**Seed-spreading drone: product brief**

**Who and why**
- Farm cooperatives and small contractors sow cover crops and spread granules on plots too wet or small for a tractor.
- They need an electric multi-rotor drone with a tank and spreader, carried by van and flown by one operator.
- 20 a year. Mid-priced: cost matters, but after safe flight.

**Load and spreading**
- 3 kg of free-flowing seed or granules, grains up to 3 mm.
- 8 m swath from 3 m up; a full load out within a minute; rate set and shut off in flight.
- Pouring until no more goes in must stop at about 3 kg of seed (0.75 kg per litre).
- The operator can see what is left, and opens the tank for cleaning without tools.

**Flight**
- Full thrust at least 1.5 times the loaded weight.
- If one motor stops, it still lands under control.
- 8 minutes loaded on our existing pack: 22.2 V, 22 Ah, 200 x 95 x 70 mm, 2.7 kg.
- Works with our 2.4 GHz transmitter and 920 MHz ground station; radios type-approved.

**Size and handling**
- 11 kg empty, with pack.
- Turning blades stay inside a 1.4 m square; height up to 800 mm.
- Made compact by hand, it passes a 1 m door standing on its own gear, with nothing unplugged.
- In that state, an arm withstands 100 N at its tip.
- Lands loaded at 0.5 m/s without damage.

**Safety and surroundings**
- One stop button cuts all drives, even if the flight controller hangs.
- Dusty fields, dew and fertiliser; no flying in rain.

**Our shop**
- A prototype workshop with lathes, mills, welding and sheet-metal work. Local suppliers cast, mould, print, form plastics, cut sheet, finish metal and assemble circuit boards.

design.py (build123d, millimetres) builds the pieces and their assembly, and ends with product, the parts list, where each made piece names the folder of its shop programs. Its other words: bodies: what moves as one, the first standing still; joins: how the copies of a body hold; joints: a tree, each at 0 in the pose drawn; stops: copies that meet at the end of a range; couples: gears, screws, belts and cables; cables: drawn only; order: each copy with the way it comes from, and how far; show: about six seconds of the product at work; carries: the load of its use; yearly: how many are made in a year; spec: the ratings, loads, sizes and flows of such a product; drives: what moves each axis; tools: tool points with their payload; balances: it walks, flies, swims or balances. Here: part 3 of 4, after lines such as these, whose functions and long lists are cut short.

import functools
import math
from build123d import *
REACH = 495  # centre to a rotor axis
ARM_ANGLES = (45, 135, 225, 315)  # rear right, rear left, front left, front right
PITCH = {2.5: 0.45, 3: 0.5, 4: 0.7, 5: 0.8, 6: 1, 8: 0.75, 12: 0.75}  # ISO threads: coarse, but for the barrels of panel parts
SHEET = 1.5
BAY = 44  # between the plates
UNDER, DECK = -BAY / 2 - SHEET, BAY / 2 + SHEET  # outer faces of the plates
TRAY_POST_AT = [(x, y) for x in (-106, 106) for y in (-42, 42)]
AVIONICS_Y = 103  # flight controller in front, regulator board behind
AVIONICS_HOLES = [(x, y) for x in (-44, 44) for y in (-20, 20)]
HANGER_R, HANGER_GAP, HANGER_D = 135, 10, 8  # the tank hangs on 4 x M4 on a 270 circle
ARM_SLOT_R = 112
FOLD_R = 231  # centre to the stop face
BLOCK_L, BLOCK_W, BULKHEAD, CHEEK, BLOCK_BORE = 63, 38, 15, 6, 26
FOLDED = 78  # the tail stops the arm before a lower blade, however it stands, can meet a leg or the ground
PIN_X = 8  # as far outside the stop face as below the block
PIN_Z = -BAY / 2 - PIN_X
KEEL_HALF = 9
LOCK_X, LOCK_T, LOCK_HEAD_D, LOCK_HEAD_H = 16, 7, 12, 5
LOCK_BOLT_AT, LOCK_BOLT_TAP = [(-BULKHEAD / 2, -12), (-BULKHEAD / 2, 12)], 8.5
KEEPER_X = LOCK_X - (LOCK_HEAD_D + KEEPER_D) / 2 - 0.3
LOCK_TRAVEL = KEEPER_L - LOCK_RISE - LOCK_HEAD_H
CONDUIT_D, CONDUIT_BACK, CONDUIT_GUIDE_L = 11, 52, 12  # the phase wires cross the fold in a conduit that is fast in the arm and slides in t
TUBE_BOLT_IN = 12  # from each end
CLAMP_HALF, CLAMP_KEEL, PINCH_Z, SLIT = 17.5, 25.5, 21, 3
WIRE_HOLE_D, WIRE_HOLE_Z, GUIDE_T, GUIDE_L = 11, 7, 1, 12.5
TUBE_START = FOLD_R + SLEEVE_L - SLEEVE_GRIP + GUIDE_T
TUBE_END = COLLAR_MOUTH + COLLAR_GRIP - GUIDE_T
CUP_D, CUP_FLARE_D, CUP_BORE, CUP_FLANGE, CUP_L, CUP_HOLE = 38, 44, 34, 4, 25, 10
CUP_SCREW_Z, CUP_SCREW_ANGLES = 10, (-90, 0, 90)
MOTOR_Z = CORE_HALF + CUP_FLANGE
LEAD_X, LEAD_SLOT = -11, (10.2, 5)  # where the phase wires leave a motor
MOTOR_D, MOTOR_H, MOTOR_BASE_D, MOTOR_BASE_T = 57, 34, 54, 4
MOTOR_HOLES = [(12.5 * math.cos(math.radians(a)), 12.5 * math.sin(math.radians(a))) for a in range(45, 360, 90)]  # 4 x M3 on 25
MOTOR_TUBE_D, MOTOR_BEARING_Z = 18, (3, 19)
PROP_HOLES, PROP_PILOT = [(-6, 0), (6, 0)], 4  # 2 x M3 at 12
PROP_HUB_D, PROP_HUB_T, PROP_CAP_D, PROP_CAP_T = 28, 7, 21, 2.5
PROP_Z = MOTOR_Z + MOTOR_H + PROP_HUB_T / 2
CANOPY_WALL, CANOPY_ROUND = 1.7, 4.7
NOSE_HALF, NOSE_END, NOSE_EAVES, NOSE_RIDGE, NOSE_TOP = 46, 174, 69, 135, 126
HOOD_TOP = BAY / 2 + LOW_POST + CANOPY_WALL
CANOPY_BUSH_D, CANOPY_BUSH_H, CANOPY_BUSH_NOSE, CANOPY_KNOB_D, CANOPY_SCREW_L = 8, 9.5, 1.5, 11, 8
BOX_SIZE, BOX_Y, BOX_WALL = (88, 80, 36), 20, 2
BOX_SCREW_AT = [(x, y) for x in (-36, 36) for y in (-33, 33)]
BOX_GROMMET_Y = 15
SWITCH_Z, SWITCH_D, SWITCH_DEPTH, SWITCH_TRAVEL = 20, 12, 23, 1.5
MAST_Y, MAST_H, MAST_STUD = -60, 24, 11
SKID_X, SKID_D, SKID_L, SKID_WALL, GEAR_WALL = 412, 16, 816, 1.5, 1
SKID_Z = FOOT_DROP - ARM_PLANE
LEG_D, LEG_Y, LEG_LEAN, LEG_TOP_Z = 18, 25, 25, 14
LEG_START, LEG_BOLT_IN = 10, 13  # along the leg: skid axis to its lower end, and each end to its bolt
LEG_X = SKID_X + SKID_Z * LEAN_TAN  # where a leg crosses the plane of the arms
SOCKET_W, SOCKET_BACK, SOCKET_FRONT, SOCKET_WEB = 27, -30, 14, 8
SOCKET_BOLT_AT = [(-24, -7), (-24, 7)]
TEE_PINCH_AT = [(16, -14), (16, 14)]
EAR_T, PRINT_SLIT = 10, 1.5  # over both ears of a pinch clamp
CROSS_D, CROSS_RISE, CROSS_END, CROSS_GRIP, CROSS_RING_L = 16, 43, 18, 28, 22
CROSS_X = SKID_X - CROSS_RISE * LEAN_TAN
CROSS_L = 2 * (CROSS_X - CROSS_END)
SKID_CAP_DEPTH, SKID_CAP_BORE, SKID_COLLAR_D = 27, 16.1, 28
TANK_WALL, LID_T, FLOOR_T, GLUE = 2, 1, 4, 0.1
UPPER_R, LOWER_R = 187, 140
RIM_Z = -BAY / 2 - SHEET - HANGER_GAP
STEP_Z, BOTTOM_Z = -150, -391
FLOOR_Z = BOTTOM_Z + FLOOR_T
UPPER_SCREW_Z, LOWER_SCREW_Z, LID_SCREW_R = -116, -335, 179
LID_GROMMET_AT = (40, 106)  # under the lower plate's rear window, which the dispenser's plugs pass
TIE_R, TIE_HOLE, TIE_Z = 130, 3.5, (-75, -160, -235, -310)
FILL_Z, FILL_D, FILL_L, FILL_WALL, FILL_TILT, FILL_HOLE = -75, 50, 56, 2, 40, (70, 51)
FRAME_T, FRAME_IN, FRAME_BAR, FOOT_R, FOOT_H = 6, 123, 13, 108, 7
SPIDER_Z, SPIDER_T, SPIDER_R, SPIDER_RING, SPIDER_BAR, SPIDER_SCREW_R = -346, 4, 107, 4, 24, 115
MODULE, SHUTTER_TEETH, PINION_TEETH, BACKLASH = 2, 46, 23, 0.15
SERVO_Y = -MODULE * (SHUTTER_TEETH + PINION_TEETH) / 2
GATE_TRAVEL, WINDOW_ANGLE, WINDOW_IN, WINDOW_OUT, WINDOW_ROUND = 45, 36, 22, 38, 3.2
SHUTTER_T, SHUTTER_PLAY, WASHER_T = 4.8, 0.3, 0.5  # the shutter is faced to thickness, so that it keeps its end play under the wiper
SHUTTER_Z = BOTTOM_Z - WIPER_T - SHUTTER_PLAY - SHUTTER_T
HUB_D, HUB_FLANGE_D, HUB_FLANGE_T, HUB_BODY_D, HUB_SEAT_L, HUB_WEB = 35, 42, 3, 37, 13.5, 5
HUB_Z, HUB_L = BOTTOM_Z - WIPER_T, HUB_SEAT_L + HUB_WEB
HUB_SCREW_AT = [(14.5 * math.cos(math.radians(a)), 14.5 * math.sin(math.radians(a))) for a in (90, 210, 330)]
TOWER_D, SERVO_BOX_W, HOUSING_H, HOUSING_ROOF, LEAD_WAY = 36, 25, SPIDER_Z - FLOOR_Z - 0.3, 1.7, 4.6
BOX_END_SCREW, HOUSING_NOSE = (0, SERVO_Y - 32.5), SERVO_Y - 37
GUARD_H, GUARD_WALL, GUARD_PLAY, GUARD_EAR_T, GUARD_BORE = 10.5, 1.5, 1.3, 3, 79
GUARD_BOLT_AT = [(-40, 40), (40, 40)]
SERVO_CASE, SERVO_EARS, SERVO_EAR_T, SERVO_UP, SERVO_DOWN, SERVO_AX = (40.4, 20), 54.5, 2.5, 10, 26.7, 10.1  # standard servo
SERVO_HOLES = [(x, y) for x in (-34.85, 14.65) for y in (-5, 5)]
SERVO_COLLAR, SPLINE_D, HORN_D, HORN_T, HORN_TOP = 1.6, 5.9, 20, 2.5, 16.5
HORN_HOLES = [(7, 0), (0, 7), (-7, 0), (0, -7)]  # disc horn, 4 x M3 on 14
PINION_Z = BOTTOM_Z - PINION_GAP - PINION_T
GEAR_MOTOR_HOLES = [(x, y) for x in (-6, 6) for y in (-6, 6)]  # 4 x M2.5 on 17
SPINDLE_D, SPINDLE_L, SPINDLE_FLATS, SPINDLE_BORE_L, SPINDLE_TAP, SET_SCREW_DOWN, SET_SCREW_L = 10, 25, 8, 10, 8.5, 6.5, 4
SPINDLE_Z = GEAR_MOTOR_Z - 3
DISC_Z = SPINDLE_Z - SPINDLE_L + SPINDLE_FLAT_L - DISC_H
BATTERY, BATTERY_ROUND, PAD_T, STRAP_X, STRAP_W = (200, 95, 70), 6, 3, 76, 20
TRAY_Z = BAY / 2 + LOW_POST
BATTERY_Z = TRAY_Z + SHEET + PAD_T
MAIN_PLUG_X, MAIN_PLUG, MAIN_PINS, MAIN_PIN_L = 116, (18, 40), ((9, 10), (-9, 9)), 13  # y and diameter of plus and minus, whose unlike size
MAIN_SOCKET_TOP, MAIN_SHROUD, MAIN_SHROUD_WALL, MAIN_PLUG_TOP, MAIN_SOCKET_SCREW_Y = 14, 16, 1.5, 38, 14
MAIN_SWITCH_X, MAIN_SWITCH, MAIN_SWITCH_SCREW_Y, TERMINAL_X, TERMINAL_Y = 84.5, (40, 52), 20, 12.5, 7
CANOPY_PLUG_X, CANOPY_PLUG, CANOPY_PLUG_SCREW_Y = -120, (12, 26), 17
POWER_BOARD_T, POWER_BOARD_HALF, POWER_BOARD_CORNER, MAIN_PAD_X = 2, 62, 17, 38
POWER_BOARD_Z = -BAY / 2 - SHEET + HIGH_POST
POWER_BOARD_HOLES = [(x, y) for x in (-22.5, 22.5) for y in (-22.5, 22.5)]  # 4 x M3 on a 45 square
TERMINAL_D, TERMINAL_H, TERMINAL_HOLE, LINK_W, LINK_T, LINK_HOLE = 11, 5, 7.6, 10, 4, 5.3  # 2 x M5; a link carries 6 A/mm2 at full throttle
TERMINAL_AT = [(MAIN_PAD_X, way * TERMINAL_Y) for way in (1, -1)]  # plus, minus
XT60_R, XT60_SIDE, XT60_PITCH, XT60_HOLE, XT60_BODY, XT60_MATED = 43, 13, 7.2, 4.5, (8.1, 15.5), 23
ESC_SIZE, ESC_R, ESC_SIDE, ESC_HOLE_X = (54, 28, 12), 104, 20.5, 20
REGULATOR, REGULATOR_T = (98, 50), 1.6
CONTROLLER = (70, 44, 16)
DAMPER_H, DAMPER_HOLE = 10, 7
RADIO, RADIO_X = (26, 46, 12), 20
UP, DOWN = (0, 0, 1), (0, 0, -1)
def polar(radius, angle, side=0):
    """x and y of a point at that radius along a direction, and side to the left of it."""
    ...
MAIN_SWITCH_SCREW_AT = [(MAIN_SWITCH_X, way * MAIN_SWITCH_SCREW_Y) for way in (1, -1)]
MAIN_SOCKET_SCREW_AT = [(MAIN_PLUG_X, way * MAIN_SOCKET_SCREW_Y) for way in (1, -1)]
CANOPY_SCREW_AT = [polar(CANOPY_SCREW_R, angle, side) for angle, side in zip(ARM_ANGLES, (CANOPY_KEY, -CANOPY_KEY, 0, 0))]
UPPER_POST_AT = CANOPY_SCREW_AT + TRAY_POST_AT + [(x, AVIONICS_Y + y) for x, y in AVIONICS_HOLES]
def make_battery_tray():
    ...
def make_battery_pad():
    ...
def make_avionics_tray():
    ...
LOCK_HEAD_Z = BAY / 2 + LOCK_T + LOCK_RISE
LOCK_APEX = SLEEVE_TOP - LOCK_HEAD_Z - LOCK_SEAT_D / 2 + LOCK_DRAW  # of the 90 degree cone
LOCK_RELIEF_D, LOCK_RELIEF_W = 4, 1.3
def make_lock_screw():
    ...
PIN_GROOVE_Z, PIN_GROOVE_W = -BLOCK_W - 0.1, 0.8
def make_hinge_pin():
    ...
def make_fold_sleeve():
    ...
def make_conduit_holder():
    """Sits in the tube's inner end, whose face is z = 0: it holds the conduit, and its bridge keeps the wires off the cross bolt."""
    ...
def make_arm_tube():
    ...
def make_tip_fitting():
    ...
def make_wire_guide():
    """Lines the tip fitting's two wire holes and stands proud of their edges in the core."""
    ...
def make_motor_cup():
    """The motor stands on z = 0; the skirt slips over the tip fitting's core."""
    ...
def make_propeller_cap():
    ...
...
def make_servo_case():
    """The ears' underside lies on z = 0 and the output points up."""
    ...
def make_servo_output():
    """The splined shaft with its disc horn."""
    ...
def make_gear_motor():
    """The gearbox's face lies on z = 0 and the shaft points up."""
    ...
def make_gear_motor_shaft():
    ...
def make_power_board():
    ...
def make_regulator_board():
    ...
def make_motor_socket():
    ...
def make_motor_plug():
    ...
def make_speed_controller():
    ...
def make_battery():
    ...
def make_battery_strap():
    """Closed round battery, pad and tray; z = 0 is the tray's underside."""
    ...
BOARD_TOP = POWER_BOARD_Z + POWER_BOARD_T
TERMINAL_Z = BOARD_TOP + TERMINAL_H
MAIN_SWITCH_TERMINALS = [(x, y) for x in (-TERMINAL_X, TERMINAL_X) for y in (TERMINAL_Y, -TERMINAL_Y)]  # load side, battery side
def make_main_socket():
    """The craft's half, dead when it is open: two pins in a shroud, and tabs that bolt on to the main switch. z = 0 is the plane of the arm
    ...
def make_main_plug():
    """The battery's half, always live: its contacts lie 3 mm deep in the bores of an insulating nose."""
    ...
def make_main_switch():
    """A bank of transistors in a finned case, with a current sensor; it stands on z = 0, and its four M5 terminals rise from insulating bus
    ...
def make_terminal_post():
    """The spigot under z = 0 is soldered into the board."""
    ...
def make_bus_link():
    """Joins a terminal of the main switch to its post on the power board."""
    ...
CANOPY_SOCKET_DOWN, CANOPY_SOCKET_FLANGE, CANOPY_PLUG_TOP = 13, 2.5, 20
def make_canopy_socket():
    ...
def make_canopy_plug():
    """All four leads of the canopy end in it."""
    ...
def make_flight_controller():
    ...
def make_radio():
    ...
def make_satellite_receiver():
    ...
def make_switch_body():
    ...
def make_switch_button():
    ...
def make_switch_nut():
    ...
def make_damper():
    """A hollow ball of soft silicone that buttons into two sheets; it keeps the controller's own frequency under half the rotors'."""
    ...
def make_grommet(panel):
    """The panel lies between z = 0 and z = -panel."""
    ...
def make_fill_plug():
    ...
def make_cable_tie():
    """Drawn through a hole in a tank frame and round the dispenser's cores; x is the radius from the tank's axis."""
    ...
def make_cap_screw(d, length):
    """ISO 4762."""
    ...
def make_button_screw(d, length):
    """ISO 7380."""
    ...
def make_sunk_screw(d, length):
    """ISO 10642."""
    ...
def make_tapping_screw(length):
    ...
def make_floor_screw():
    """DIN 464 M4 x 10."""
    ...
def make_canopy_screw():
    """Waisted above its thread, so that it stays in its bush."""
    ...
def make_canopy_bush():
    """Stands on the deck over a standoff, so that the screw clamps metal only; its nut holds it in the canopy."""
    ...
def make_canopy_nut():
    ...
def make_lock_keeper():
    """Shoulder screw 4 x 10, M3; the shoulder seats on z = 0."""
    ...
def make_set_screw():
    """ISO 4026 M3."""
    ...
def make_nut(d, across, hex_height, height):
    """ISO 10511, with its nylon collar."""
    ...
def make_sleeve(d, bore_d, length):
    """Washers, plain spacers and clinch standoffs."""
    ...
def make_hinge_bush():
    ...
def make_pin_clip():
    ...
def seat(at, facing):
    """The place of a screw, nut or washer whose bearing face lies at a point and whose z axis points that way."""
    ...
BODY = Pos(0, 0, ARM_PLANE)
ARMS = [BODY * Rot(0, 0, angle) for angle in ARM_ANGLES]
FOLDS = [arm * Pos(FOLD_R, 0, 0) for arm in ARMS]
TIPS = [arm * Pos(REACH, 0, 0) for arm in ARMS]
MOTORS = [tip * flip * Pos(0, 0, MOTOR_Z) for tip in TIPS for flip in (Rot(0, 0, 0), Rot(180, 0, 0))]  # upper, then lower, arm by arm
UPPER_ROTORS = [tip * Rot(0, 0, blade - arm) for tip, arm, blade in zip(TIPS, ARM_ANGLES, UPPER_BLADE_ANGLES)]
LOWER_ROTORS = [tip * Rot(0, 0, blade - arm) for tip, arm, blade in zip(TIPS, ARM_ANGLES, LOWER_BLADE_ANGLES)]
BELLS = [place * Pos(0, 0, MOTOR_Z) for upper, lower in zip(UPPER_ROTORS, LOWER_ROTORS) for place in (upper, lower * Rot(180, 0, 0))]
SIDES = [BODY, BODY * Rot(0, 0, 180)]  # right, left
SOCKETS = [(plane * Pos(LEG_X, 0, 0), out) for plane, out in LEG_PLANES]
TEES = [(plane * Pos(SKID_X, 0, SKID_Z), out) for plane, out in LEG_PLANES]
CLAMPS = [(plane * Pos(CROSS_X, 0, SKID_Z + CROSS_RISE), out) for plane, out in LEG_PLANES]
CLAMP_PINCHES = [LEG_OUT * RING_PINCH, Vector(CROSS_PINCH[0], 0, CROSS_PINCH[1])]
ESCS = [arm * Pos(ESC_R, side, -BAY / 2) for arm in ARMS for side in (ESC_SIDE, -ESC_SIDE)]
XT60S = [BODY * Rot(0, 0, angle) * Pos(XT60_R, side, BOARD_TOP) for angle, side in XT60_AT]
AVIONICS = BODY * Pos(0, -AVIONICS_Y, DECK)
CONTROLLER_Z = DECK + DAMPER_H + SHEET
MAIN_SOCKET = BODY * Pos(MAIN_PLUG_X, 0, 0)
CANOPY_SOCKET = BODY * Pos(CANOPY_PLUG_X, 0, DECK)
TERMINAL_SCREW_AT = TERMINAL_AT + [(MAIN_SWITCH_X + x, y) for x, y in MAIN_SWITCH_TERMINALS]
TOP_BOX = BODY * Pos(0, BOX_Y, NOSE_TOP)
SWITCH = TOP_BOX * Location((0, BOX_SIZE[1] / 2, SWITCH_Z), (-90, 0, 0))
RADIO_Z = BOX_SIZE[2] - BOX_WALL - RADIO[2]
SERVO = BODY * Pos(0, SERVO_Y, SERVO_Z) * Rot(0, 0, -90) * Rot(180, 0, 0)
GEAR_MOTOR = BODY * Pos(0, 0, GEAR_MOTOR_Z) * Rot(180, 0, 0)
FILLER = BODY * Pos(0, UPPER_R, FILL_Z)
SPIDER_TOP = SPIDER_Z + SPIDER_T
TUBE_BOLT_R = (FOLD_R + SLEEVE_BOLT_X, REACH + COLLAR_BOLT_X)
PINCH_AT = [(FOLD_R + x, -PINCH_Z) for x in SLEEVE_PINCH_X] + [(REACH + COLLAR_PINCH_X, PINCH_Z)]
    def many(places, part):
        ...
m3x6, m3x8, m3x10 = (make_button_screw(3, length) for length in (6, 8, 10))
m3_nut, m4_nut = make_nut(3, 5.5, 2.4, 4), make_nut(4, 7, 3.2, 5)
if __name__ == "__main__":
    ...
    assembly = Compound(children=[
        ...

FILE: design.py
        *many([fold * Pos(x, y, BAY / 2 + LOCK_T) for fold in FOLDS for x, y in LOCK_BOLT_AT], make_button_screw(4, 14)),  # Lock plate screw
        *many([fold * Pos(LOCK_X, 0, LOCK_HEAD_Z) for fold in FOLDS], make_lock_screw()),  # Lock screw
        *many([fold * Pos(LOCK_X, 0, BAY / 2 + LOCK_T) for fold in FOLDS], make_sleeve(10, 5.3, 0.5)),  # Lock washer
        *many([fold * Pos(KEEPER_X, 0, BAY / 2 + LOCK_T) for fold in FOLDS], make_lock_keeper()),  # Lock keeper
        *many([fold * seat((PIN_X, -BLOCK_W / 2, PIN_Z), (0, -1, 0)) for fold in FOLDS], make_hinge_pin()),  # Hinge pin
        *many([fold * Plane((PIN_X, -BLOCK_W / 2 - PIN_GROOVE_Z + 0.05, PIN_Z), x_dir=UP, z_dir=(0, 1, 0)).location for fold in FOLDS], make_pin_clip()),  # Pin clip
        *many(FOLDS, make_fold_sleeve()),  # Fold sleeve
        *many([fold * seat((PIN_X, way * KEEL_HALF, PIN_Z), (0, way, 0)) for fold in FOLDS for way in (1, -1)], make_hinge_bush()),  # Hinge bush
        *many([arm * Location((TUBE_START, 0, 0), (0, 90, 0)) for arm in ARMS], make_arm_tube()),  # Arm tube
        *many([arm * Location((TUBE_START, 0, 0), (0, 90, 0)) for arm in ARMS], make_conduit_holder()),  # Conduit holder
        *many(TIPS, make_tip_fitting()),  # Tip fitting
        *many([tip * Location((TUBE_END, 0, 0), (0, 90, 0)) for tip in TIPS], make_wire_guide()),  # Wire guide
        *many([arm * seat((r, -CLAMP_HALF, 0), (0, -1, 0)) for arm in ARMS for r in TUBE_BOLT_R], make_cap_screw(3, 40)),  # Tube bolt
        *many([arm * seat((r, CLAMP_HALF, 0), (0, 1, 0)) for arm in ARMS for r in TUBE_BOLT_R], m3_nut),  # Tube nut
        *many([arm * seat((r, -KEEL_HALF, z), (0, -1, 0)) for arm in ARMS for r, z in PINCH_AT], make_cap_screw(3, 16)),  # Arm pinch screw
        *many(MOTORS, make_motor_cup()),  # Motor cup
        *many([motor * seat((*polar(CUP_D / 2, a), CUP_SCREW_Z - MOTOR_Z), (*polar(1, a), 0)) for motor in MOTORS for a in CUP_SCREW_ANGLES], m3x6),  # Cup screw
        *many([motor * seat((x, y, 0.14 - CUP_FLANGE), DOWN) for motor in MOTORS for x, y in MOTOR_HOLES], make_sunk_screw(3, 8)),  # Motor screw
        *many(MOTORS, make_motor_base()),  # Motor base
        *many(MOTORS, make_motor_stator()),  # Motor stator
        *many(MOTORS, make_motor_coils()),  # Motor coils
        *many([motor * Pos(0, 0, z) for motor in MOTORS for z in MOTOR_BEARING_Z], make_motor_bearing()),  # Motor bearing
        *many(BELLS, make_motor_bell()),  # Motor bell
        *many(BELLS, make_motor_magnets()),  # Motor magnets
        *many(BELLS, make_motor_shaft()),  # Motor shaft
        *many([rotor * Pos(0, 0, PROP_Z) for rotor in UPPER_ROTORS], make_upper_propeller()),  # Upper propeller
        *many([rotor * Pos(0, 0, -PROP_Z) for rotor in LOWER_ROTORS], make_lower_propeller()),  # Lower propeller
        *many([bell * Pos(0, 0, MOTOR_H + PROP_HUB_T) for bell in BELLS], make_propeller_cap()),  # Propeller cap
        *many([bell * Pos(x, y, MOTOR_H + PROP_HUB_T + PROP_CAP_T) for bell in BELLS for x, y in PROP_HOLES], make_cap_screw(3, 14)),  # Propeller screw
        *many([side * Pos(LEG_X, 0, 0) for side in SIDES], make_leg_socket()),  # Leg socket
        *many([socket * Pos(x, y, DECK) for socket, _ in SOCKETS for x, y in SOCKET_BOLT_AT], make_cap_screw(3, 55)),  # Socket bolt
        *many([socket * seat((x, y, UNDER), DOWN) for socket, _ in SOCKETS for x, y in SOCKET_BOLT_AT], m3_nut),  # Socket nut
        *many([tee * Location(LEG_UP * LEG_START, (0, -LEG_LEAN, 0)) for tee, _ in TEES], make_leg()),  # Leg
        *many([socket * seat(SOCKET_CROSS_BOLT + Vector(0, out * SOCKET_W / 2, 0), (0, out, 0)) for socket, out in SOCKETS], make_cap_screw(4, 35)),  # Upper leg bolt
        *many([socket * seat(SOCKET_CROSS_BOLT - Vector(0, out * SOCKET_W / 2, 0), (0, -out, 0)) for socket, out in SOCKETS], m4_nut),  # Upper leg nut
        *many([tee for tee, _ in TEES], make_skid_tee()),  # Skid tee

        *many([tee * seat(TEE_CROSS_BOLT + Vector(0, out * SOCKET_W / 2, 0), (0, out, 0)) for tee, out in TEES], make_cap_screw(4, 35)),  # Lower leg bolt
        *many([tee * seat(TEE_CROSS_BOLT - Vector(0, out * SOCKET_W / 2, 0), (0, -out, 0)) for tee, out in TEES], m4_nut),  # Lower leg nut
        *many([tee * Pos(x, y, EAR_T / 2) for tee, _ in TEES for x, y in TEE_PINCH_AT], make_cap_screw(3, 16)),  # Tee screw
        *many([tee * seat((x, y, -EAR_T / 2), DOWN) for tee, _ in TEES for x, y in TEE_PINCH_AT], m3_nut),  # Tee nut
        *many([clamp for clamp, _ in CLAMPS], make_cross_clamp()),  # Cross clamp
        *many([clamp * seat(at + Vector(0, out * EAR_T / 2, 0), (0, out, 0)) for clamp, out in CLAMPS for at in CLAMP_PINCHES], make_cap_screw(3, 16)),  # Clamp screw
        *many([clamp * seat(at - Vector(0, out * EAR_T / 2, 0), (0, -out, 0)) for clamp, out in CLAMPS for at in CLAMP_PINCHES], m3_nut),  # Clamp nut
        *many([BODY * Location((-CROSS_L / 2, y, SKID_Z + CROSS_RISE), (0, 90, 0)) for y in (-LEG_Y, LEG_Y)], make_cross_tube()),  # Cross tube
        *many([side * Location((CROSS_X - CROSS_END - CROSS_GRIP, 0, SKID_Z + CROSS_RISE), (0, -90, 0)) for side in SIDES], make_cross_tie()),  # Cross tie
        *many([side * seat((SKID_X, -SKID_L / 2, SKID_Z), (0, 1, 0)) for side in SIDES], make_skid()),  # Skid
        *many([side * Plane((SKID_X, way * (SKID_L / 2 - SKID_CAP_DEPTH), SKID_Z), DOWN, (0, way, 0)).location for side in SIDES for way in (-1, 1)], make_skid_cap()),  # Skid cap
        BODY * Pos(0, 0, UPPER_WALL_Z) * make_upper_wall(),  # Upper wall-1
        BODY * Pos(0, 0, LOWER_WALL_Z) * make_lower_wall(),  # Lower wall-1
        BODY * Pos(0, 0, RING_Z) * make_step_ring(),  # Step ring-1
        BODY * Pos(0, 0, BOTTOM_Z) * make_tank_floor(),  # Tank floor-1
        BODY * Pos(0, 0, RIM_Z) * make_tank_lid(),  # Tank lid-1
        BODY * Pos(0, 0, FUNNEL_Z) * make_funnel(),  # Funnel-1
        BODY * Pos(0, 0, HOPPER_Z) * make_hopper_cone(),  # Hopper cone-1
        FILLER * make_filler_neck(),  # Filler neck-1
        FILLER * seat(FILL_WAY * FILL_L, FILL_WAY) * make_fill_plug(),  # Fill plug-1
        *many([arm * Rot(90, 0, 0) for arm in ARMS], make_tank_frame()),  # Tank frame
        *many([arm * seat((r, 0, z), (1, 0, 0)) for arm in ARMS for r, z in ((UPPER_R, UPPER_SCREW_Z), (LOWER_R, LOWER_SCREW_Z))], m3x8),  # Wall screw
        *many([arm * Pos(LID_SCREW_R, 0, RIM_Z + LID_T) for arm in ARMS], m3x8),  # Lid screw
        *many([arm * Pos(HANGER_R, 0, RIM_Z) for arm in ARMS], make_sleeve(HANGER_D, 4.3, HANGER_GAP)),  # Hanger spacer
        *many([arm * Pos(HANGER_R, 0, -BAY / 2) for arm in ARMS], make_cap_screw(4, 20)),  # Hanger screw
        BODY * Pos(*LID_GROMMET_AT, RIM_Z + LID_T) * make_grommet(LID_T),  # Lid grommet-1
        *many([ARMS[0] * Pos(0, 0, z) for z in TIE_Z], make_cable_tie()),  # Cable tie
        BODY * Pos(0, 0, SPIDER_Z) * make_spider(),  # Spider-1
        *many([arm * Pos(SPIDER_SCREW_R, 0, SPIDER_TOP) for arm in ARMS], make_button_screw(3, 20)),  # Spider screw
        *many([arm * Pos(SPIDER_SCREW_R, 0, FLOOR_Z) for arm in ARMS], make_floor_post()),  # Floor post
        *many([arm * seat((SPIDER_SCREW_R, 0, BOTTOM_Z), DOWN) for arm in ARMS], make_floor_screw()),  # Floor screw
        BODY * Pos(0, 0, FLOOR_Z) * make_drive_housing(),  # Drive housing-1
        BODY * Pos(0, 0, BOTTOM_Z) * make_gear_guard(),  # Gear guard-1
        BODY * seat((*BOX_END_SCREW, BOTTOM_Z - GUARD_EAR_T), DOWN) * make_tapping_screw(16),  # Housing screw-1
        *many([BODY * seat((x, y, BOTTOM_Z - GUARD_EAR_T), DOWN) for x, y in GUARD_BOLT_AT], make_button_screw(3, 12)),  # Guard screw
        *many([BODY * Pos(x, y, FLOOR_Z) for x, y in GUARD_BOLT_AT], m3_nut),  # Guard nut
        SERVO * make_servo_case(),  # Servo case-1
        SERVO * make_servo_output(),  # Servo output-1
        *many([SERVO * Pos(x, y, SERVO_EAR_T) for x, y in SERVO_HOLES], make_sleeve(7, 3.2, 0.5)),  # Servo washer
        *many([SERVO * Pos(x, y, SERVO_EAR_T + 0.5) for x, y in SERVO_HOLES], make_tapping_screw(9.5)),  # Servo screw
        BODY * Location((0, SERVO_Y, PINION_Z), (0, 0, 90)) * make_pinion(),  # Pinion-1
        *many([BODY * seat((x, SERVO_Y + y, PINION_Z), DOWN) for x, y in HORN_HOLES], m3x8),  # Pinion screw
        BODY * Pos(0, 0, SHUTTER_Z) * make_shutter(),  # Shutter-1
        BODY * Pos(0, 0, SHUTTER_Z - WASHER_T) * make_thrust_washer(),  # Thrust washer-1
        BODY * Pos(0, 0, HUB_Z) * make_gate_wiper(),  # Gate wiper-1
        BODY * Pos(0, 0, HUB_Z) * make_gate_hub(),  # Gate hub-1
        *many([BODY * seat((x, y, HUB_Z - HUB_L), DOWN) for x, y in HUB_SCREW_AT], make_tapping_screw(32)),  # Hub screw
        GEAR_MOTOR * make_gear_motor(),  # Gear motor-1
        GEAR_MOTOR * make_gear_motor_shaft(),  # Gear motor shaft-1
        *many([GEAR_MOTOR * Pos(x, y, HUB_WEB) for x, y in GEAR_MOTOR_HOLES], make_cap_screw(2.5, 8)),  # Gear motor screw
        BODY * Pos(0, 0, SPINDLE_Z) * make_spindle(),  # Spindle-1
        BODY * seat((1.5 + SET_SCREW_L, 0, SPINDLE_Z - SET_SCREW_DOWN), (1, 0, 0)) * make_set_screw(),  # Set screw-1
        BODY * Pos(0, 0, DISC_Z) * make_spreading_disc(),  # Spreading disc-1
        BODY * seat((0, 0, DISC_Z), DOWN) * make_sleeve(12, 4.3, 1),  # Disc washer-1
        BODY * seat((0, 0, DISC_Z - 1), DOWN) * make_button_screw(4, 8),  # Disc screw-1
        BODY * Pos(0, 0, POWER_BOARD_Z) * make_power_board(),  # Power board-1
        *many([BODY * Pos(x, y, BOARD_TOP) for x, y in POWER_BOARD_HOLES], m3x8),  # Power board screw
        *many([BODY * Pos(x, y, BOARD_TOP) for x, y in TERMINAL_AT], make_terminal_post()),  # Terminal post
        *many([BODY * Pos(x, y, TERMINAL_Z) for x, y in TERMINAL_AT], make_bus_link()),  # Bus link
        *many([BODY * Pos(x, y, TERMINAL_Z + LINK_T) for x, y in TERMINAL_SCREW_AT], make_button_screw(5, 10)),  # Terminal screw
        *many(XT60S, make_motor_socket()),  # Motor socket
        *many(XT60S, make_motor_plug()),  # Motor plug
        *many(ESCS, make_speed_controller()),  # Speed controller
        *many([esc * seat((x, 0, -SHEET), DOWN) for esc in ESCS for x in (-ESC_HOLE_X, ESC_HOLE_X)], m3x6),  # Controller screw
        BODY * Pos(MAIN_SWITCH_X, 0, -BAY / 2) * make_main_switch(),  # Main switch-1
        *many([BODY * seat((x, y, UNDER), DOWN) for x, y in MAIN_SWITCH_SCREW_AT], m3x6),  # Main switch screw
        MAIN_SOCKET * make_main_socket(),  # Main socket-1
        MAIN_SOCKET * make_main_plug(),  # Main plug-1
        *many([BODY * seat((x, y, UNDER), DOWN) for x, y in MAIN_SOCKET_SCREW_AT], m3x6),  # Main socket screw
        CANOPY_SOCKET * make_canopy_socket(),  # Canopy socket-1
        CANOPY_SOCKET * make_canopy_plug(),  # Canopy plug-1
        *many([CANOPY_SOCKET * Pos(0, way * CANOPY_PLUG_SCREW_Y, CANOPY_SOCKET_FLANGE) for way in (1, -1)], m3x10),  # Canopy socket screw
        *many([CANOPY_SOCKET * seat((0, way * CANOPY_PLUG_SCREW_Y, -SHEET), DOWN) for way in (1, -1)], m3_nut),  # Canopy socket nut
        BODY * Pos(0, 0, TRAY_Z) * make_battery_tray(),  # Battery tray-1
        *many([BODY * Pos(x, y, TRAY_Z + SHEET) for x, y in TRAY_POST_AT], m3x6),  # Tray screw
        BODY * Pos(0, 0, TRAY_Z + SHEET) * make_battery_pad(),  # Battery pad-1
        BODY * Pos(0, 0, BATTERY_Z) * make_battery(),  # Battery-1
        *many([BODY * Pos(x, 0, TRAY_Z) for x in (-STRAP_X, STRAP_X)], make_battery_strap()),  # Battery strap
        BODY * Pos(0, AVIONICS_Y, TRAY_Z) * make_regulator_board(),  # Regulator board-1
        *many([BODY * Pos(x, AVIONICS_Y + y, TRAY_Z + REGULATOR_T) for x, y in AVIONICS_HOLES], m3x6),  # Regulator screw
        *many([AVIONICS * Pos(x, y, 0) for x, y in AVIONICS_HOLES], make_damper()),  # Damper
        AVIONICS * Pos(0, 0, DAMPER_H) * make_avionics_tray(),  # Avionics tray-1
        BODY * Pos(0, -AVIONICS_Y, CONTROLLER_Z) * make_flight_controller(),  # Flight controller-1
        BODY * make_canopy(),  # Canopy-1
        *many([BODY * Pos(x, y, DECK) for x, y in CANOPY_SCREW_AT], make_canopy_bush()),  # Canopy bush
        *many([BODY * Pos(x, y, HOOD_TOP - CANOPY_WALL) for x, y in CANOPY_SCREW_AT], make_canopy_nut()),  # Canopy nut
        *many([BODY * Pos(x, y, DECK + CANOPY_BUSH_H) for x, y in CANOPY_SCREW_AT], make_canopy_screw()),  # Canopy screw
        TOP_BOX * make_top_box(),  # Top box-1
        *many([TOP_BOX * seat((x, y, -CANOPY_WALL), DOWN) for x, y in BOX_SCREW_AT], make_tapping_screw(9.5)),  # Top box screw
        TOP_BOX * Pos(-RADIO_X, 0, RADIO_Z) * make_radio(),  # Radio receiver-1
        TOP_BOX * Pos(RADIO_X, 0, RADIO_Z) * make_radio(),  # Telemetry radio-1
        SWITCH * make_switch_body(),  # Arming switch-1
        SWITCH * make_switch_button(),  # Arming button-1
        SWITCH * make_switch_nut(),  # Switch nut-1
        BODY * Pos(0, BOX_GROMMET_Y, NOSE_TOP) * make_grommet(CANOPY_WALL),  # Canopy grommet-1
        BODY * Pos(0, MAST_Y, NOSE_TOP) * make_antenna_mast(),  # Antenna mast-1
        BODY * seat((0, MAST_Y, NOSE_TOP - CANOPY_WALL), DOWN) * make_nut(6, 10, 5.2, 7),  # Mast nut-1
        BODY * Pos(0, MAST_Y, NOSE_TOP + MAST_H) * make_satellite_receiver(),  # Satellite receiver-1
    ])


# ================================================================ product
def copy(name, number=1):
    return f"{name}-{number}"


def run(name, count, group=1):
    """The names of the group-th run of count copies."""
    return [copy(name, (group - 1) * count + k) for k in range(1, count + 1)]


def xyz(place, at=(0, 0, 0)):
    return [round(v, 3) for v in (place * Pos(at)).position]


def heading(place, along):
    return [round(v, 5) for v in (place * Pos(along)).position - place.position]


def thread(d, start, end, male=False):
    return {"male": male, "d": d, "pitch": PITCH[d], "from": list(start), "to": list(end)}


def made(name, material, finish, **more):
    return {name: {"folder": name.lower().replace(" ", "_"), "material": material, "finish": finish, **more}}


def standard(designation, *names, **more):
    return {name: {"bought": designation, **more} for name in names}


def stainless(designation, *names):
    return standard(designation, *names, finish="stainless steel")


def unit(name, designation, material, finish, grams, **more):
    return {name: {"bought": designation, "material": material, "finish": finish, "grams": grams, **more}}


ALLOY, STRONG_ALLOY = "aluminium 6061-T6", "aluminium 7075-T6"
BLACK, RED, BRIGHT = "#161618 anodised aluminium", "#a3141c anodised aluminium", "aluminium"
COPPER_ORANGE, BLACK_NYLON, PALE = "#a8481c paint", "black plastic", "#e4e2d4 plastic"
OUTRUNNER = "brushless outrunner motor 5012, 260 KV, 22.2 V, 40 A"
HOBBY_SERVO = "waterproof digital servo 40 x 20, 6 V, 180 deg, 2 N m at stall, with aluminium disc horn"
DISC_DRIVE = "planetary gear motor 22 mm, coreless 9 W, 6.6 to 1, 12 V, 1070 rpm, 0.06 N m, output on sealed ball bearings"
PUSH_BUTTON = "panel push button 12 mm, latching, flush, 2 A"
CAPTIVE_SCREW = "captive knurled panel screw M3, with bush M8 x 0.75 and nut"
MAIN_CONNECTOR = "battery connector 10 mm, 250 A, with signal contacts"
CANOPY_CONNECTOR = "latching connector, 24 ways, 3 A"
SEED_PROOF = "copolyester"  # clear, and not cracked by fertiliser
FOUR, EIGHT = range(1, 5), range(1, 9)

PIECES = {
    **made("Lower plate", STRONG_ALLOY, BLACK), **made("Upper plate", STRONG_ALLOY, BLACK), **made("Plate spacer", ALLOY, BRIGHT),
    **made("Battery tray", ALLOY, BLACK), **made("Battery pad", "foam", "black foam"), **made("Avionics tray", ALLOY, BLACK),
    **made("Root block", STRONG_ALLOY, BLACK), **made("Fold sleeve", STRONG_ALLOY, BRIGHT), **made("Tip fitting", STRONG_ALLOY, BRIGHT),
    **made("Lock plate", ALLOY, "#55585c anodised aluminium", threads=[thread(d, (x, 0, LOCK_T), (x, 0, 0)) for d, x in ((5, LOCK_X), (3, KEEPER_X))]),
    **made("Lock screw", STRONG_ALLOY, RED, threads=[thread(5, (0, 0, -LOCK_RELIEF_W), (0, 0, LOCK_APEX + 2.5), male=True)]),
    **made("Hinge pin", "stainless steel 420", "stainless steel"),  # from bar that is sold tempered to 800 MPa
    **made("Arm tube", ALLOY, BLACK), **made("Motor cup", ALLOY, RED), **made("Propeller cap", ALLOY, BRIGHT), **made("Wire guide", "PA12", BLACK_NYLON),
    **made("Leg socket", "PA12", BLACK_NYLON), **made("Skid tee", "PA12", BLACK_NYLON), **made("Cross clamp", "PA12", BLACK_NYLON), **made("Cross tie", "PA12", BLACK_NYLON),
    **made("Conduit holder", "PA12", BLACK_NYLON), **made("Conduit guide", "PA12", BLACK_NYLON),
    **made("Leg", ALLOY, COPPER_ORANGE), **made("Cross tube", ALLOY, COPPER_ORANGE), **made("Skid", STRONG_ALLOY, BLACK), **made("Skid cap", "rubber EPDM", "black rubber"),
    **made("Canopy", "ABS", COPPER_ORANGE), **made("Top box", "PA12", COPPER_ORANGE), **made("Antenna mast", ALLOY, BLACK),
    **made("Upper wall", "PC", "clear"), **made("Lower wall", "PC", "clear"), **made("Step ring", "PC", "clear"), **made("Tank floor", SEED_PROOF, "clear"),
    **made("Tank lid", "PC", "clear"), **made("Funnel", SEED_PROOF, "clear"), **made("Hopper cone", SEED_PROOF, "clear"), **made("Floor post", ALLOY, BRIGHT),
    **made("Filler neck", "resin", "clear"), **made("Tank frame", ALLOY, BLACK),
    **made("Spider", "acetal (POM)", PALE), **made("Drive housing", "PA12", PALE), **made("Gear guard", "resin", "clear"), **made("Gate wiper", "silicone", "clear"),
    **made("Gate hub", ALLOY, BRIGHT), **made("Thrust washer", "acetal (POM)", PALE), **made("Shutter", SEED_PROOF, "clear"), **made("Pinion", "acetal (POM)", PALE),
    **made("Spindle", ALLOY, BRIGHT), **made("Spreading disc", SEED_PROOF, "clear"),
    **made("Power board", "FR4", "green plastic"), **made("Regulator board", "FR4", "green plastic"), **made("Bus link", "copper", "tin"),

    # A bought unit of several materials is listed under that of its case
    **unit("Motor base", OUTRUNNER, ALLOY, BLACK, 22, threads=[thread(3, (x, y, 0), (x, y, MOTOR_BASE_T)) for x, y in MOTOR_HOLES]),
    **unit("Motor stator", OUTRUNNER, "electrical steel M270-35A", "steel", 62),
    **unit("Motor coils", OUTRUNNER, "copper", "copper", 40),
    **unit("Motor bearing", OUTRUNNER, "bearing steel 100Cr6", "steel", 3.7),
    **unit("Motor bell", OUTRUNNER, ALLOY, "#141416 paint", 33, threads=[thread(3, (x, y, MOTOR_H), (x, y, MOTOR_H - 6)) for x, y in PROP_HOLES]),
    **unit("Motor magnets", OUTRUNNER, "steel C45", "nickel", 37),
    **unit("Motor shaft", OUTRUNNER, "stainless steel 420", "steel", 8),
    **unit("Upper propeller", "carbon propeller 520 mm x 6.5 in, anticlockwise", "carbon fibre", "#101012 paint", 42),
    **unit("Lower propeller", "carbon propeller 520 mm x 6.5 in, clockwise", "carbon fibre", "#101012 paint", 42),
    **unit("Speed controller", "brushless speed controller 6S, 50 A", ALLOY, BLACK, 45, threads=[thread(3, (x, 0, 0), (x, 0, 6)) for x in (-ESC_HOLE_X, ESC_HOLE_X)]),
    **unit("Battery", "lithium polymer battery 6S 22.2 V 22 Ah 25C, with protection and thermistor", "PVC", "dark blue plastic", 2700),
    **unit("Battery strap", "hook-and-loop strap 20 x 400", "fabric", "black fabric", 8, flexible=True),
    **unit("Main socket", f"{MAIN_CONNECTOR}, shrouded male half with M5 tabs", "PA6", "red plastic", 55,
           threads=[thread(3, (0, way * MAIN_SOCKET_SCREW_Y, -BAY / 2), (0, way * MAIN_SOCKET_SCREW_Y, 6 - BAY / 2)) for way in (1, -1)]),
    **unit("Main plug", f"{MAIN_CONNECTOR}, female half with recessed contacts", "PA6", "red plastic", 38),
    **unit("Main switch", "solid-state battery switch 30 V, 300 A, with soft start, electronic fuse 500 A and current sensor", ALLOY, BLACK, 80,
           threads=[*[thread(5, (x, y, TERMINAL_Z + BAY / 2), (x, y, TERMINAL_Z + BAY / 2 - 8)) for x, y in MAIN_SWITCH_TERMINALS],
                    *[thread(3, (0, way * MAIN_SWITCH_SCREW_Y, 0), (0, way * MAIN_SWITCH_SCREW_Y, 6)) for way in (1, -1)]]),
    **unit("Terminal post", "solder-in terminal M5, 11 x 5, 250 A", "brass C360", "tin", 3.6, threads=[thread(5, (0, 0, TERMINAL_H), (0, 0, -POWER_BOARD_T))]),
    **unit("Canopy socket", f"{CANOPY_CONNECTOR}, panel half", "PA6", BLACK_NYLON, 6), **unit("Canopy plug", f"{CANOPY_CONNECTOR}, cable half", "PA6", BLACK_NYLON, 7),
    **unit("Canopy screw", CAPTIVE_SCREW, "stainless steel 303", "blackened steel", 2.8, threads=[thread(3, (0, 0, 3 - CANOPY_SCREW_L), (0, 0, -CANOPY_SCREW_L), male=True)]),
    **unit("Canopy bush", CAPTIVE_SCREW, ALLOY, BLACK, 1.3, threads=[thread(CANOPY_BUSH_D, (0, 0, HOOD_TOP - DECK), (0, 0, CANOPY_BUSH_NOSE), male=True)]),
    **unit("Canopy nut", CAPTIVE_SCREW, ALLOY, BLACK, 0.25, threads=[thread(CANOPY_BUSH_D, (0, 0, 0), (0, 0, -2.5))]),
    **unit("Floor screw", "knurled thumb screw M4 x 10, with collar, head 16 x 9.5", "stainless steel 303", "stainless steel", 8.5, threads=[thread(4, (0, 0, 0), (0, 0, -10), male=True)]),
    **unit("Lock keeper", "shoulder screw 4 x 10, M3, 12.9", "alloy steel 12.9", "blackened steel", 2.1, threads=[thread(3, (0, 0, -1.5), (0, 0, -7), male=True)]),
    **unit("Motor socket", "connector XT60, 60 A, board half", "PA6", "yellow plastic", 3.5),
    **unit("Motor plug", "connector XT60, 60 A, cable half", "PA6", "yellow plastic", 3.5),
    **unit("Flight controller", "flight controller 5 V 2 W, with gyroscopes, accelerometers and barometer", "ABS", "dark grey plastic", 45),
    **unit("Radio receiver", "radio receiver 2.4 GHz, 10 channels, 5 V", "ABS", BLACK_NYLON, 13),
    **unit("Telemetry radio", "telemetry radio 920 MHz 100 mW, 5 V", "ABS", BLACK_NYLON, 15),
    **unit("Satellite receiver", "satellite receiver with compass, 5 V", "ABS", BLACK_NYLON, 22),
    **unit("Damper", "silicone damping ball 14 x 10, soft, for 7 mm holes in 1.5 mm sheet", "silicone", "blue rubber", 0.7),
    **unit("Servo case", HOBBY_SERVO, "PA6-GF30", "light grey plastic", 58.8),
    **unit("Servo output", HOBBY_SERVO, ALLOY, BRIGHT, 3, threads=[thread(3, (x, y, HORN_TOP), (x, y, HORN_TOP - HORN_T)) for x, y in HORN_HOLES]),
    **unit("Gear motor", DISC_DRIVE, "steel DC01", "zinc steel", 100, threads=[thread(2.5, (x, y, 0), (x, y, -4)) for x, y in GEAR_MOTOR_HOLES]),
    **unit("Gear motor shaft", DISC_DRIVE, "steel C45", "steel", 2),
    **unit("Hinge bush", "flanged plain bush 6 x 8 x 8, flange 12, plastic", "PA6", "dark grey plastic", 0.35),
    **unit("Hanger spacer", "aluminium round spacer M4 x 10, plain, outside 8", ALLOY, BRIGHT, 0.97),
    **unit("Lid grommet", "rubber grommet for a 12 mm hole, 12 x 8, 1 mm panel", "rubber", "black rubber", 0.87, flexible=True),
    **unit("Canopy grommet", "rubber grommet for a 12 mm hole, 12 x 8, 1.5 mm panel", "rubber", "black rubber", 0.91, flexible=True),  # drawn as the 1.7 wall spreads it
    **unit("Fill plug", "ribbed silicone plug for a 46 mm bore", "silicone", "white rubber", 24),
    **unit("Cable tie", "cable tie 2.5 x 100, nylon, 80 N", "PA6", BLACK_NYLON, 0.3, flexible=True),
    **unit("Disc washer", "large washer M4, 4.3 x 12 x 1", "stainless steel 304", "stainless steel", 0.8),
    **unit("Arming switch", PUSH_BUTTON, "stainless steel 304", "stainless steel", 5, threads=[thread(SWITCH_D, (0, 0, 0), (0, 0, -12), male=True)]),
    **unit("Arming button", PUSH_BUTTON, "stainless steel 304", "stainless steel", 0.8),
    **unit("Switch nut", PUSH_BUTTON, "brass C360", "nickel", 1.1, threads=[thread(SWITCH_D, (0, 0, -BOX_WALL), (0, 0, -BOX_WALL - 3))]),
    # Screws without a lock nut carry a nylon patch, which their standards don't name
    **standard("ISO2338 3x10", "Lock dowel"), **standard("DIN137 M5", "Lock washer"),
    **standard("STANDOFF M3x8", "Board standoff"), **standard("STANDOFF M3x6", "Deck standoff"), **standard("DIN6799 4", "Pin clip"),
    **standard("ISO7380 M3x6", "Controller screw", "Tray screw", "Regulator screw", "Main switch screw", "Main socket screw"), **standard("ISO7380 M3x10", "Canopy socket screw"),
    **standard("ISO7380 M3x8", "Lower spacer screw", "Upper spacer screw", "Lower block screw", "Upper block screw", "Power board screw"),
    **standard("ISO7380 M5x10", "Terminal screw"), **standard("ISO10642 M3x8", "Motor screw"), **standard("TAPPING 2.9x9.5", "Top box screw"),
    **standard("ISO4762 M3x16", "Arm pinch screw", "Tee screw", "Clamp screw"), **standard("ISO4762 M4x35", "Upper leg bolt", "Lower leg bolt"),
    **standard("ISO4762 M3x55", "Socket bolt"), **standard("ISO4762 M4x20", "Hanger screw"),
    **standard("ISO10511 M3", "Tube nut", "Socket nut", "Tee nut", "Clamp nut", "Canopy socket nut"), **standard("ISO10511 M4", "Upper leg nut", "Lower leg nut"), **standard("ISO7040 M6", "Mast nut"),
    **stainless("ISO4762 M3x40", "Tube bolt"), **stainless("ISO7380 M4x14", "Lock plate screw"), **stainless("ISO4762 M3x14", "Propeller screw"),
    **stainless("ISO7380 M3x6", "Cup screw"), **stainless("ISO7380 M3x8", "Wall screw", "Lid screw", "Pinion screw"), **stainless("ISO7380 M3x20", "Spider screw"),
    **stainless("ISO7380 M4x8", "Disc screw"), **stainless("ISO4762 M2.5x8", "Gear motor screw"), **stainless("ISO4026 M3x4", "Set screw"), **stainless("ISO7089 M3", "Servo washer"),
    **stainless("TAPPING 2.9x9.5", "Servo screw"), **stainless("TAPPING 2.9x16", "Housing screw"), **stainless("TAPPING 2.9x32", "Hub screw"),
    **stainless("ISO7380 M3x12", "Guard screw"), **stainless("ISO10511 M3", "Guard nut"),
}

ROTORS = [f"{level} rotor {n}" for n in FOUR for level in ("upper", "lower")]  # in the order of MOTORS
PROPELLERS = [copy(f"{level} propeller", n) for n in FOUR for level in ("Upper", "Lower")]


def stator_of(m):
    return [copy("Motor base", m), copy("Motor stator", m), copy("Motor coils", m), *run("Motor bearing", 2, m)]


def rotor_of(m):
    return [copy("Motor bell", m), copy("Motor magnets", m), copy("Motor shaft", m)]


def arm_of(n):
    counts = {"Fold sleeve": 1, "Hinge bush": 2, "Arm tube": 1, "Tip fitting": 1, "Wire guide": 1, "Conduit holder": 1, "Tube bolt": 2, "Tube nut": 2, "Arm pinch screw": 3, "Motor cup": 2, "Cup screw": 6, "Motor screw": 8}
    return [name for piece, count in counts.items() for name in run(piece, count, n)] + stator_of(2 * n - 1) + stator_of(2 * n)


BODIES = {
    "frame": ["Lower plate-1"],
    **{f"arm {n}": arm_of(n) for n in FOUR},
    **{f"lock {n}": [copy("Lock screw", n)] for n in FOUR},
    **{ROTORS[m - 1]: [*rotor_of(m), PROPELLERS[m - 1], copy("Propeller cap", m), *run("Propeller screw", 2, m)] for m in EIGHT},
    "gate servo": ["Servo output-1", "Pinion-1", *run("Pinion screw", 4)],
    "gate": ["Shutter-1"],
    "arming button": ["Arming button-1"],
    "disc": ["Gear motor shaft-1", "Spindle-1", "Set screw-1", "Spreading disc-1", "Disc washer-1", "Disc screw-1"],
}

JOINS = [
    *[[post, "Lower plate-1", "press"] for post in run("Board standoff", 4)],
    *[[post, "Upper plate-1", "press"] for post in run("Deck standoff", len(UPPER_POST_AT))],
    *[[bush, copy("Fold sleeve", n), "press"] for n in FOUR for bush in run("Hinge bush", 2, n)],  # sold oversize for an H7 seat, drawn at size
    *[[copy("Pin clip", n), copy("Hinge pin", n), "snap"] for n in FOUR],
    *[[copy(clamp, n), copy("Arm tube", n), "clamp"] for n in FOUR for clamp in ("Fold sleeve", "Tip fitting")],
    *[[copy("Skid tee", n), copy("Skid", (n + 1) // 2), "clamp"] for n in FOUR],
    *[[copy("Cross clamp", n), tube, "clamp"] for n in FOUR for tube in (copy("Leg", n), copy("Cross tube", 1 if n in (1, 4) else 2))],
    *[[copy("Skid cap", n), copy("Skid", (n + 1) // 2), "glue"] for n in FOUR],
    *[[tie, tube, "glue"] for tie in run("Cross tie", 2) for tube in run("Cross tube", 2)],
    *[[copy("Conduit guide", n), copy("Root block", n), "glue"] for n in FOUR],
    *[[dowel, copy("Root block", n), "press"] for n in FOUR for dowel in run("Lock dowel", 2, n)],  # m6 in H7, drawn at size
    *[[copy(a), copy(b), "glue"] for a, b in (
        ("Step ring", "Upper wall"), ("Step ring", "Lower wall"), ("Hopper cone", "Lower wall"), ("Funnel", "Drive housing"), ("Filler neck", "Upper wall"),
        ("Battery pad", "Battery tray"))],
    *[[copy(a), copy(b), "glue"] for a, b in (  # double-sided tape
        ("Flight controller", "Avionics tray"), ("Radio receiver", "Top box"), ("Telemetry radio", "Top box"), ("Satellite receiver", "Antenna mast"))],
    ["Fill plug-1", "Filler neck-1", "press"],
    ["Lid grommet-1", "Tank lid-1", "snap"], ["Canopy grommet-1", "Canopy-1", "snap"],
    *[[damper, sheet, "snap"] for damper in run("Damper", 4) for sheet in ("Upper plate-1", "Avionics tray-1")],
    *[[tie, "Tank frame-1", "tie"] for tie in run("Cable tie", len(TIE_Z))],
    *[[strap, held, "tie"] for strap in run("Battery strap", 2) for held in ("Battery-1", "Battery tray-1")],  # closed by hook and loop
    *[[part, "Power board-1", "solder"] for part in run("Motor socket", 8) + run("Terminal post", 2)],
    ["Main plug-1", "Main socket-1", "press"], ["Canopy plug-1", "Canopy socket-1", "press"],
    *[[copy("Motor plug", m), copy("Motor socket", m), "press"] for m in EIGHT],  # held by their spring contacts
]

LOCK_OPEN = round(360 * LOCK_TRAVEL / PITCH[5])

GATE_RATIO = -PINION_TEETH / SHUTTER_TEETH
SERVO_OPEN = GATE_TRAVEL / GATE_RATIO

JOINTS = [
    *[{"name": f"lock {n}", "type": "screw", "on": "frame", "moves": f"lock {n}", "at": xyz(fold, (LOCK_X, 0, BAY / 2)), "axis": UP,
       "pitch": PITCH[5], "range": [0, LOCK_OPEN]} for n, fold in zip(FOUR, FOLDS)],
    *[{"name": f"fold {n}", "type": "hinge", "on": "frame", "moves": f"arm {n}", "at": xyz(fold, (PIN_X, 0, PIN_Z)), "axis": heading(fold, (0, 1, 0)), "range": [0, FOLDED],
       "after": {f"lock {n}": LOCK_OPEN}, "holds_by": [copy("Lock screw", n), copy("Fold sleeve", n)]} for n, fold in zip(FOUR, FOLDS)],
    *[{"name": rotor, "type": "hinge", "on": f"arm {(m + 1) // 2}", "moves": rotor, "at": xyz(motor), "axis": UP} for m, rotor, motor in zip(EIGHT, ROTORS, MOTORS)],
    {"name": "gate servo", "type": "hinge", "on": "frame", "moves": "gate servo", "at": xyz(SERVO), "axis": UP, "range": [SERVO_OPEN, 0]},
    {"name": "gate", "type": "hinge", "on": "frame", "moves": "gate", "at": xyz(BODY, (0, 0, SHUTTER_Z)), "axis": UP, "range": [0, GATE_TRAVEL]},
    {"name": "disc", "type": "hinge", "on": "frame", "moves": "disc", "at": xyz(BODY, (0, 0, DISC_Z)), "axis": UP},
    {"name": "arming", "type": "slide", "on": "frame", "moves": "arming button", "at": xyz(SWITCH), "axis": heading(SWITCH, DOWN), "range": [0, SWITCH_TRAVEL]},
]


# ---------------------------------------------------------------- cables
def lay(place, corners, d, body="frame"):
    """Points and directions along straight runs, with bends of a little over three diameters."""
    corners = [Vector(corner) for corner in corners]
    runs = [(b - a).normalized() for a, b in zip(corners, corners[1:])]
    points = [(corners[0], runs[0])]
    for corner, before, after in zip(corners[1:], runs, runs[1:]):
        back = 3.1 * d * math.tan(math.radians(before.get_angle(after) / 2))
        points += [(corner - before * back, before), (corner + after * back, after)]
    points.append((corners[-1], runs[-1]))
    points = [p for p, following in zip(points, points[1:]) if (p[0] - following[0]).length > 0.2 * d] + points[-1:]
    return [[body, xyz(place, at), heading(place, along)] for at, along in points]


def cable(d, colour, corners, place=BODY):
    return {"d": d, "finish": f"{colour} rubber", "through": lay(place, corners, d)}


PHASE_D, PHASE_PITCH, PHASE_Z, SLACK_R, SLACK_AT, SLACK_SHIFT = 2.4, 2.6, 5.8, 16, 150, 13
PHASE_TURN_X = -8.5  # the wires turn toward their motor inside the core, clear of its wall
MAIN_LEAD_D, FEED_D, SIGNAL_D, CORE, PLUG_PITCH = 10.5, 3.4, 1.6, 1.3, 2.5
ESC_LEAD_Z, ESC_IN, ESC_OUT = -BAY / 2 + 4.5, ESC_R - ESC_SIZE[0] / 2, ESC_R + ESC_SIZE[0] / 2
REGULATOR_TOP, PORT_Z = TRAY_Z + REGULATOR_T, CONTROLLER_Z + CONTROLLER[2] / 2
PORT_Y = CONTROLLER[1] / 2 - AVIONICS_Y - 2
RISER_Y, LOOM_Z, OVER_BATTERY_Z, OVER_REGULATOR_Z = 53, 14, 108.5, 48
CANOPY_LOOP_Y, CANOPY_LOOP_Z = -66, 72  # of the slack that lets the canopy be lifted clear before it is unplugged
REGULATOR_PLUGS = {"supply": (0, -19), "controller": (21.25, -19), "servo": (42, 7), "disc": (42, -6)}


def phase_wire(n, up, k):
    """From a speed controller through a loop that the fold draws in, the conduit and the tube into the motor."""
    arm, y, x = ARMS[n - 1], k * PHASE_PITCH, REACH + LEAD_X - 0.5
    through = [["frame", xyz(arm, (ESC_OUT, up * ESC_SIDE + y, ESC_LEAD_Z)), heading(arm, (1, 0, 0))]]
    for angle in range(0, 361, 90):
        dx, dz = polar(SLACK_R, angle - 90)
        at = (SLACK_AT + dx, up * (ESC_SIDE - SLACK_SHIFT * angle / 360) + y, ESC_LEAD_Z + SLACK_R + dz)
        through.append(["frame", xyz(arm, at), heading(arm, (-dz / SLACK_R, 0, dx / SLACK_R))])
    through += [["frame", xyz(arm, (FOLD_R + along, y, up * PHASE_PITCH / 2)), heading(arm, (1, 0, 0))] for along in (-CONDUIT_BACK, -CONDUIT_GUIDE_L)]
    through.append([f"arm {n}", xyz(arm, (TUBE_START - GUIDE_T, y, up * PHASE_PITCH / 2)), heading(arm, (1, 0, 0))])
    through += lay(arm, [(TUBE_START + TUBE_BOLT_IN, y, up * PHASE_Z), (REACH + PHASE_TURN_X, y, up * PHASE_Z), (x, y, up * (MOTOR_Z + 6))], PHASE_D, f"arm {n}")
    return {"d": PHASE_D, "finish": "black rubber", "through": through}


def conduit(n):
    """Bonded in the arm's holder, with the wires tied to its inner end: it carries them over the fold, and pushes them back when the arm is raised."""
    arm, points = ARMS[n - 1], (("frame", FOLD_R - CONDUIT_BACK), ("frame", FOLD_R - CONDUIT_GUIDE_L), (f"arm {n}", TUBE_START - GUIDE_T))
    return {"d": CONDUIT_D, "finish": BLACK_NYLON, "through": [[body, xyz(arm, (r, 0, 0)), heading(arm, (1, 0, 0))] for body, r in points]}


def battery_lead(colour, y, lift):
    """4 AWG, from the back of the pack in a U to the main plug."""
    bend = 3.1 * MAIN_LEAD_D
    x, back, z = MAIN_PLUG_X - 2 * bend, BATTERY[1] / 2, MAIN_PLUG_TOP + bend + lift
    return cable(MAIN_LEAD_D, colour, [(x, back - 0.5, z), (x, back + bend, z), (MAIN_PLUG_X, back + bend, z), (MAIN_PLUG_X, y, z), (MAIN_PLUG_X, y, MAIN_PLUG_TOP)])


def feed_lead(arm, up, pole):
    """From an XT60 plug to its speed controller."""
    plug, bend = up * XT60_SIDE + pole * XT60_PITCH / 2, 3.1 * FEED_D
    end, top = up * (ESC_SIDE - 3) + pole * XT60_PITCH / 2, BOARD_TOP + XT60_MATED
    return cable(FEED_D, "red" if pole > 0 else "black", [
        (XT60_R, plug, top), (XT60_R, plug, top + bend), (XT60_R + 2 * bend, end, top + bend), (XT60_R + 2 * bend, end, ESC_LEAD_Z), (ESC_IN, end, ESC_LEAD_Z)], arm)


def to_port(x):
    """Up in front of the battery and into the flight controller's socket at x."""
    return [(x, -RISER_Y, LOOM_Z), (x, -RISER_Y, PORT_Z), (x, PORT_Y, PORT_Z)]


def signal_lead(angle, side, port):
    x, y = polar(ESC_IN + 4, angle, side)
    return cable(SIGNAL_D, "white", [(x, y, -BAY / 2 + ESC_SIZE[2] - 3), (x, y, LOOM_Z), *to_port(port)])


def from_top_box(start, k, d=SIGNAL_D):
    """The k-th of four leads: through the canopy's grommet, over the battery's front edge and round to the canopy plug."""
    hole, z = (((-2, 1.5), (0, 1.5), (2, 1.5), (0, -1.8))[k], OVER_BATTERY_Z + 2.2 * k)
    x, y, loop, low, pin = hole[0], BOX_GROMMET_Y + hole[1], CANOPY_LOOP_Y - 2.5 * k, CANOPY_LOOP_Z + 2.5 * k, 5 * k - 7.5
    return cable(d, "black", [*start, (x, y, start[-1][2]), (x, y, z), (x - 20, loop, z), (-60, loop, low), (CANOPY_PLUG_X, loop, low), (CANOPY_PLUG_X, pin, low),
                              (CANOPY_PLUG_X, pin, DECK + CANOPY_PLUG_TOP)])


def from_canopy_socket(y, z):
    return [(CANOPY_PLUG_X, y, DECK - CANOPY_SOCKET_DOWN), (CANOPY_PLUG_X, y, z), (-85, y, z), (-55, y, LOOM_Z)]


def from_dispenser(start, row, side, plug, pin):
    """One core, up the rear right tank frame, through the lid and the plates' windows to its pin on the regulator board."""
    dx, dy = polar(row * CORE / 2, ARM_ANGLES[0], side * CORE)
    riser, hole, slot = [(x + dx, y + dy) for x, y in (polar(FRAME_IN - 1.7, ARM_ANGLES[0]), LID_GROMMET_AT, polar(ARM_SLOT_R, ARM_ANGLES[0]))]
    x, y, z = REGULATOR_PLUGS[plug][0], AVIONICS_Y + REGULATOR_PLUGS[plug][1] + pin * PLUG_PITCH, OVER_REGULATOR_Z + side * CORE
    under_lid, in_bay = RIM_Z - 18 + side * CORE, side * CORE
    return cable(CORE, "white", [*start, (*riser, start[-1][2]), (*riser, under_lid), (*hole, under_lid), (*hole, in_bay), (*slot, in_bay), (*slot, z), (x, y, z), (x, y, REGULATOR_TOP)])


def under_funnel(start, row, side, plug):
    """Out of the housing's nose and round under the hopper, with the slack that lets the floor be lowered and unplugged."""
    out, z, low = HOUSING_NOSE - 8 - side * CORE, start[-1][2], FLOOR_Z + 22 + row * CORE
    window = polar(99 + row * CORE / 2, ARM_ANGLES[0], side * CORE)
    return from_dispenser([*start, (side * CORE, out, z), (40, out, low), (97 + side * CORE, -40, low), (97 + side * CORE, 30, low), (*window, low), (*window, SPIDER_TOP + 5 - row * CORE / 2)],
                          row, side, plug, side)


def servo_core(k):
    return under_funnel([(k * CORE, SERVO_Y - SERVO_AX + 1, SERVO_LEAD_Z)], -1, k, "servo")


def disc_core(k):
    z = FLOOR_Z + HOUSING_H - HOUSING_ROOF - 0.9
    return under_funnel([(14 * k, 0, z - 1.5), (k * CORE, -8, z)], 1, k, "disc")


RADIO_PORT = BOX_Y + RADIO[1] / 2 - 2, NOSE_TOP + RADIO_Z + RADIO[2] / 2
PUCK_LEAD_Y, BATTERY_DATA = MAST_Y + 17, (MAIN_PLUG_X - 7, 55)  # x and z of the pack's thermistor lead
CONTROL_X, CONTROL_Y = REGULATOR_PLUGS["controller"][0], AVIONICS_Y + REGULATOR_PLUGS["controller"][1]
SUPPLY_Y = AVIONICS_Y + REGULATOR_PLUGS["supply"][1]
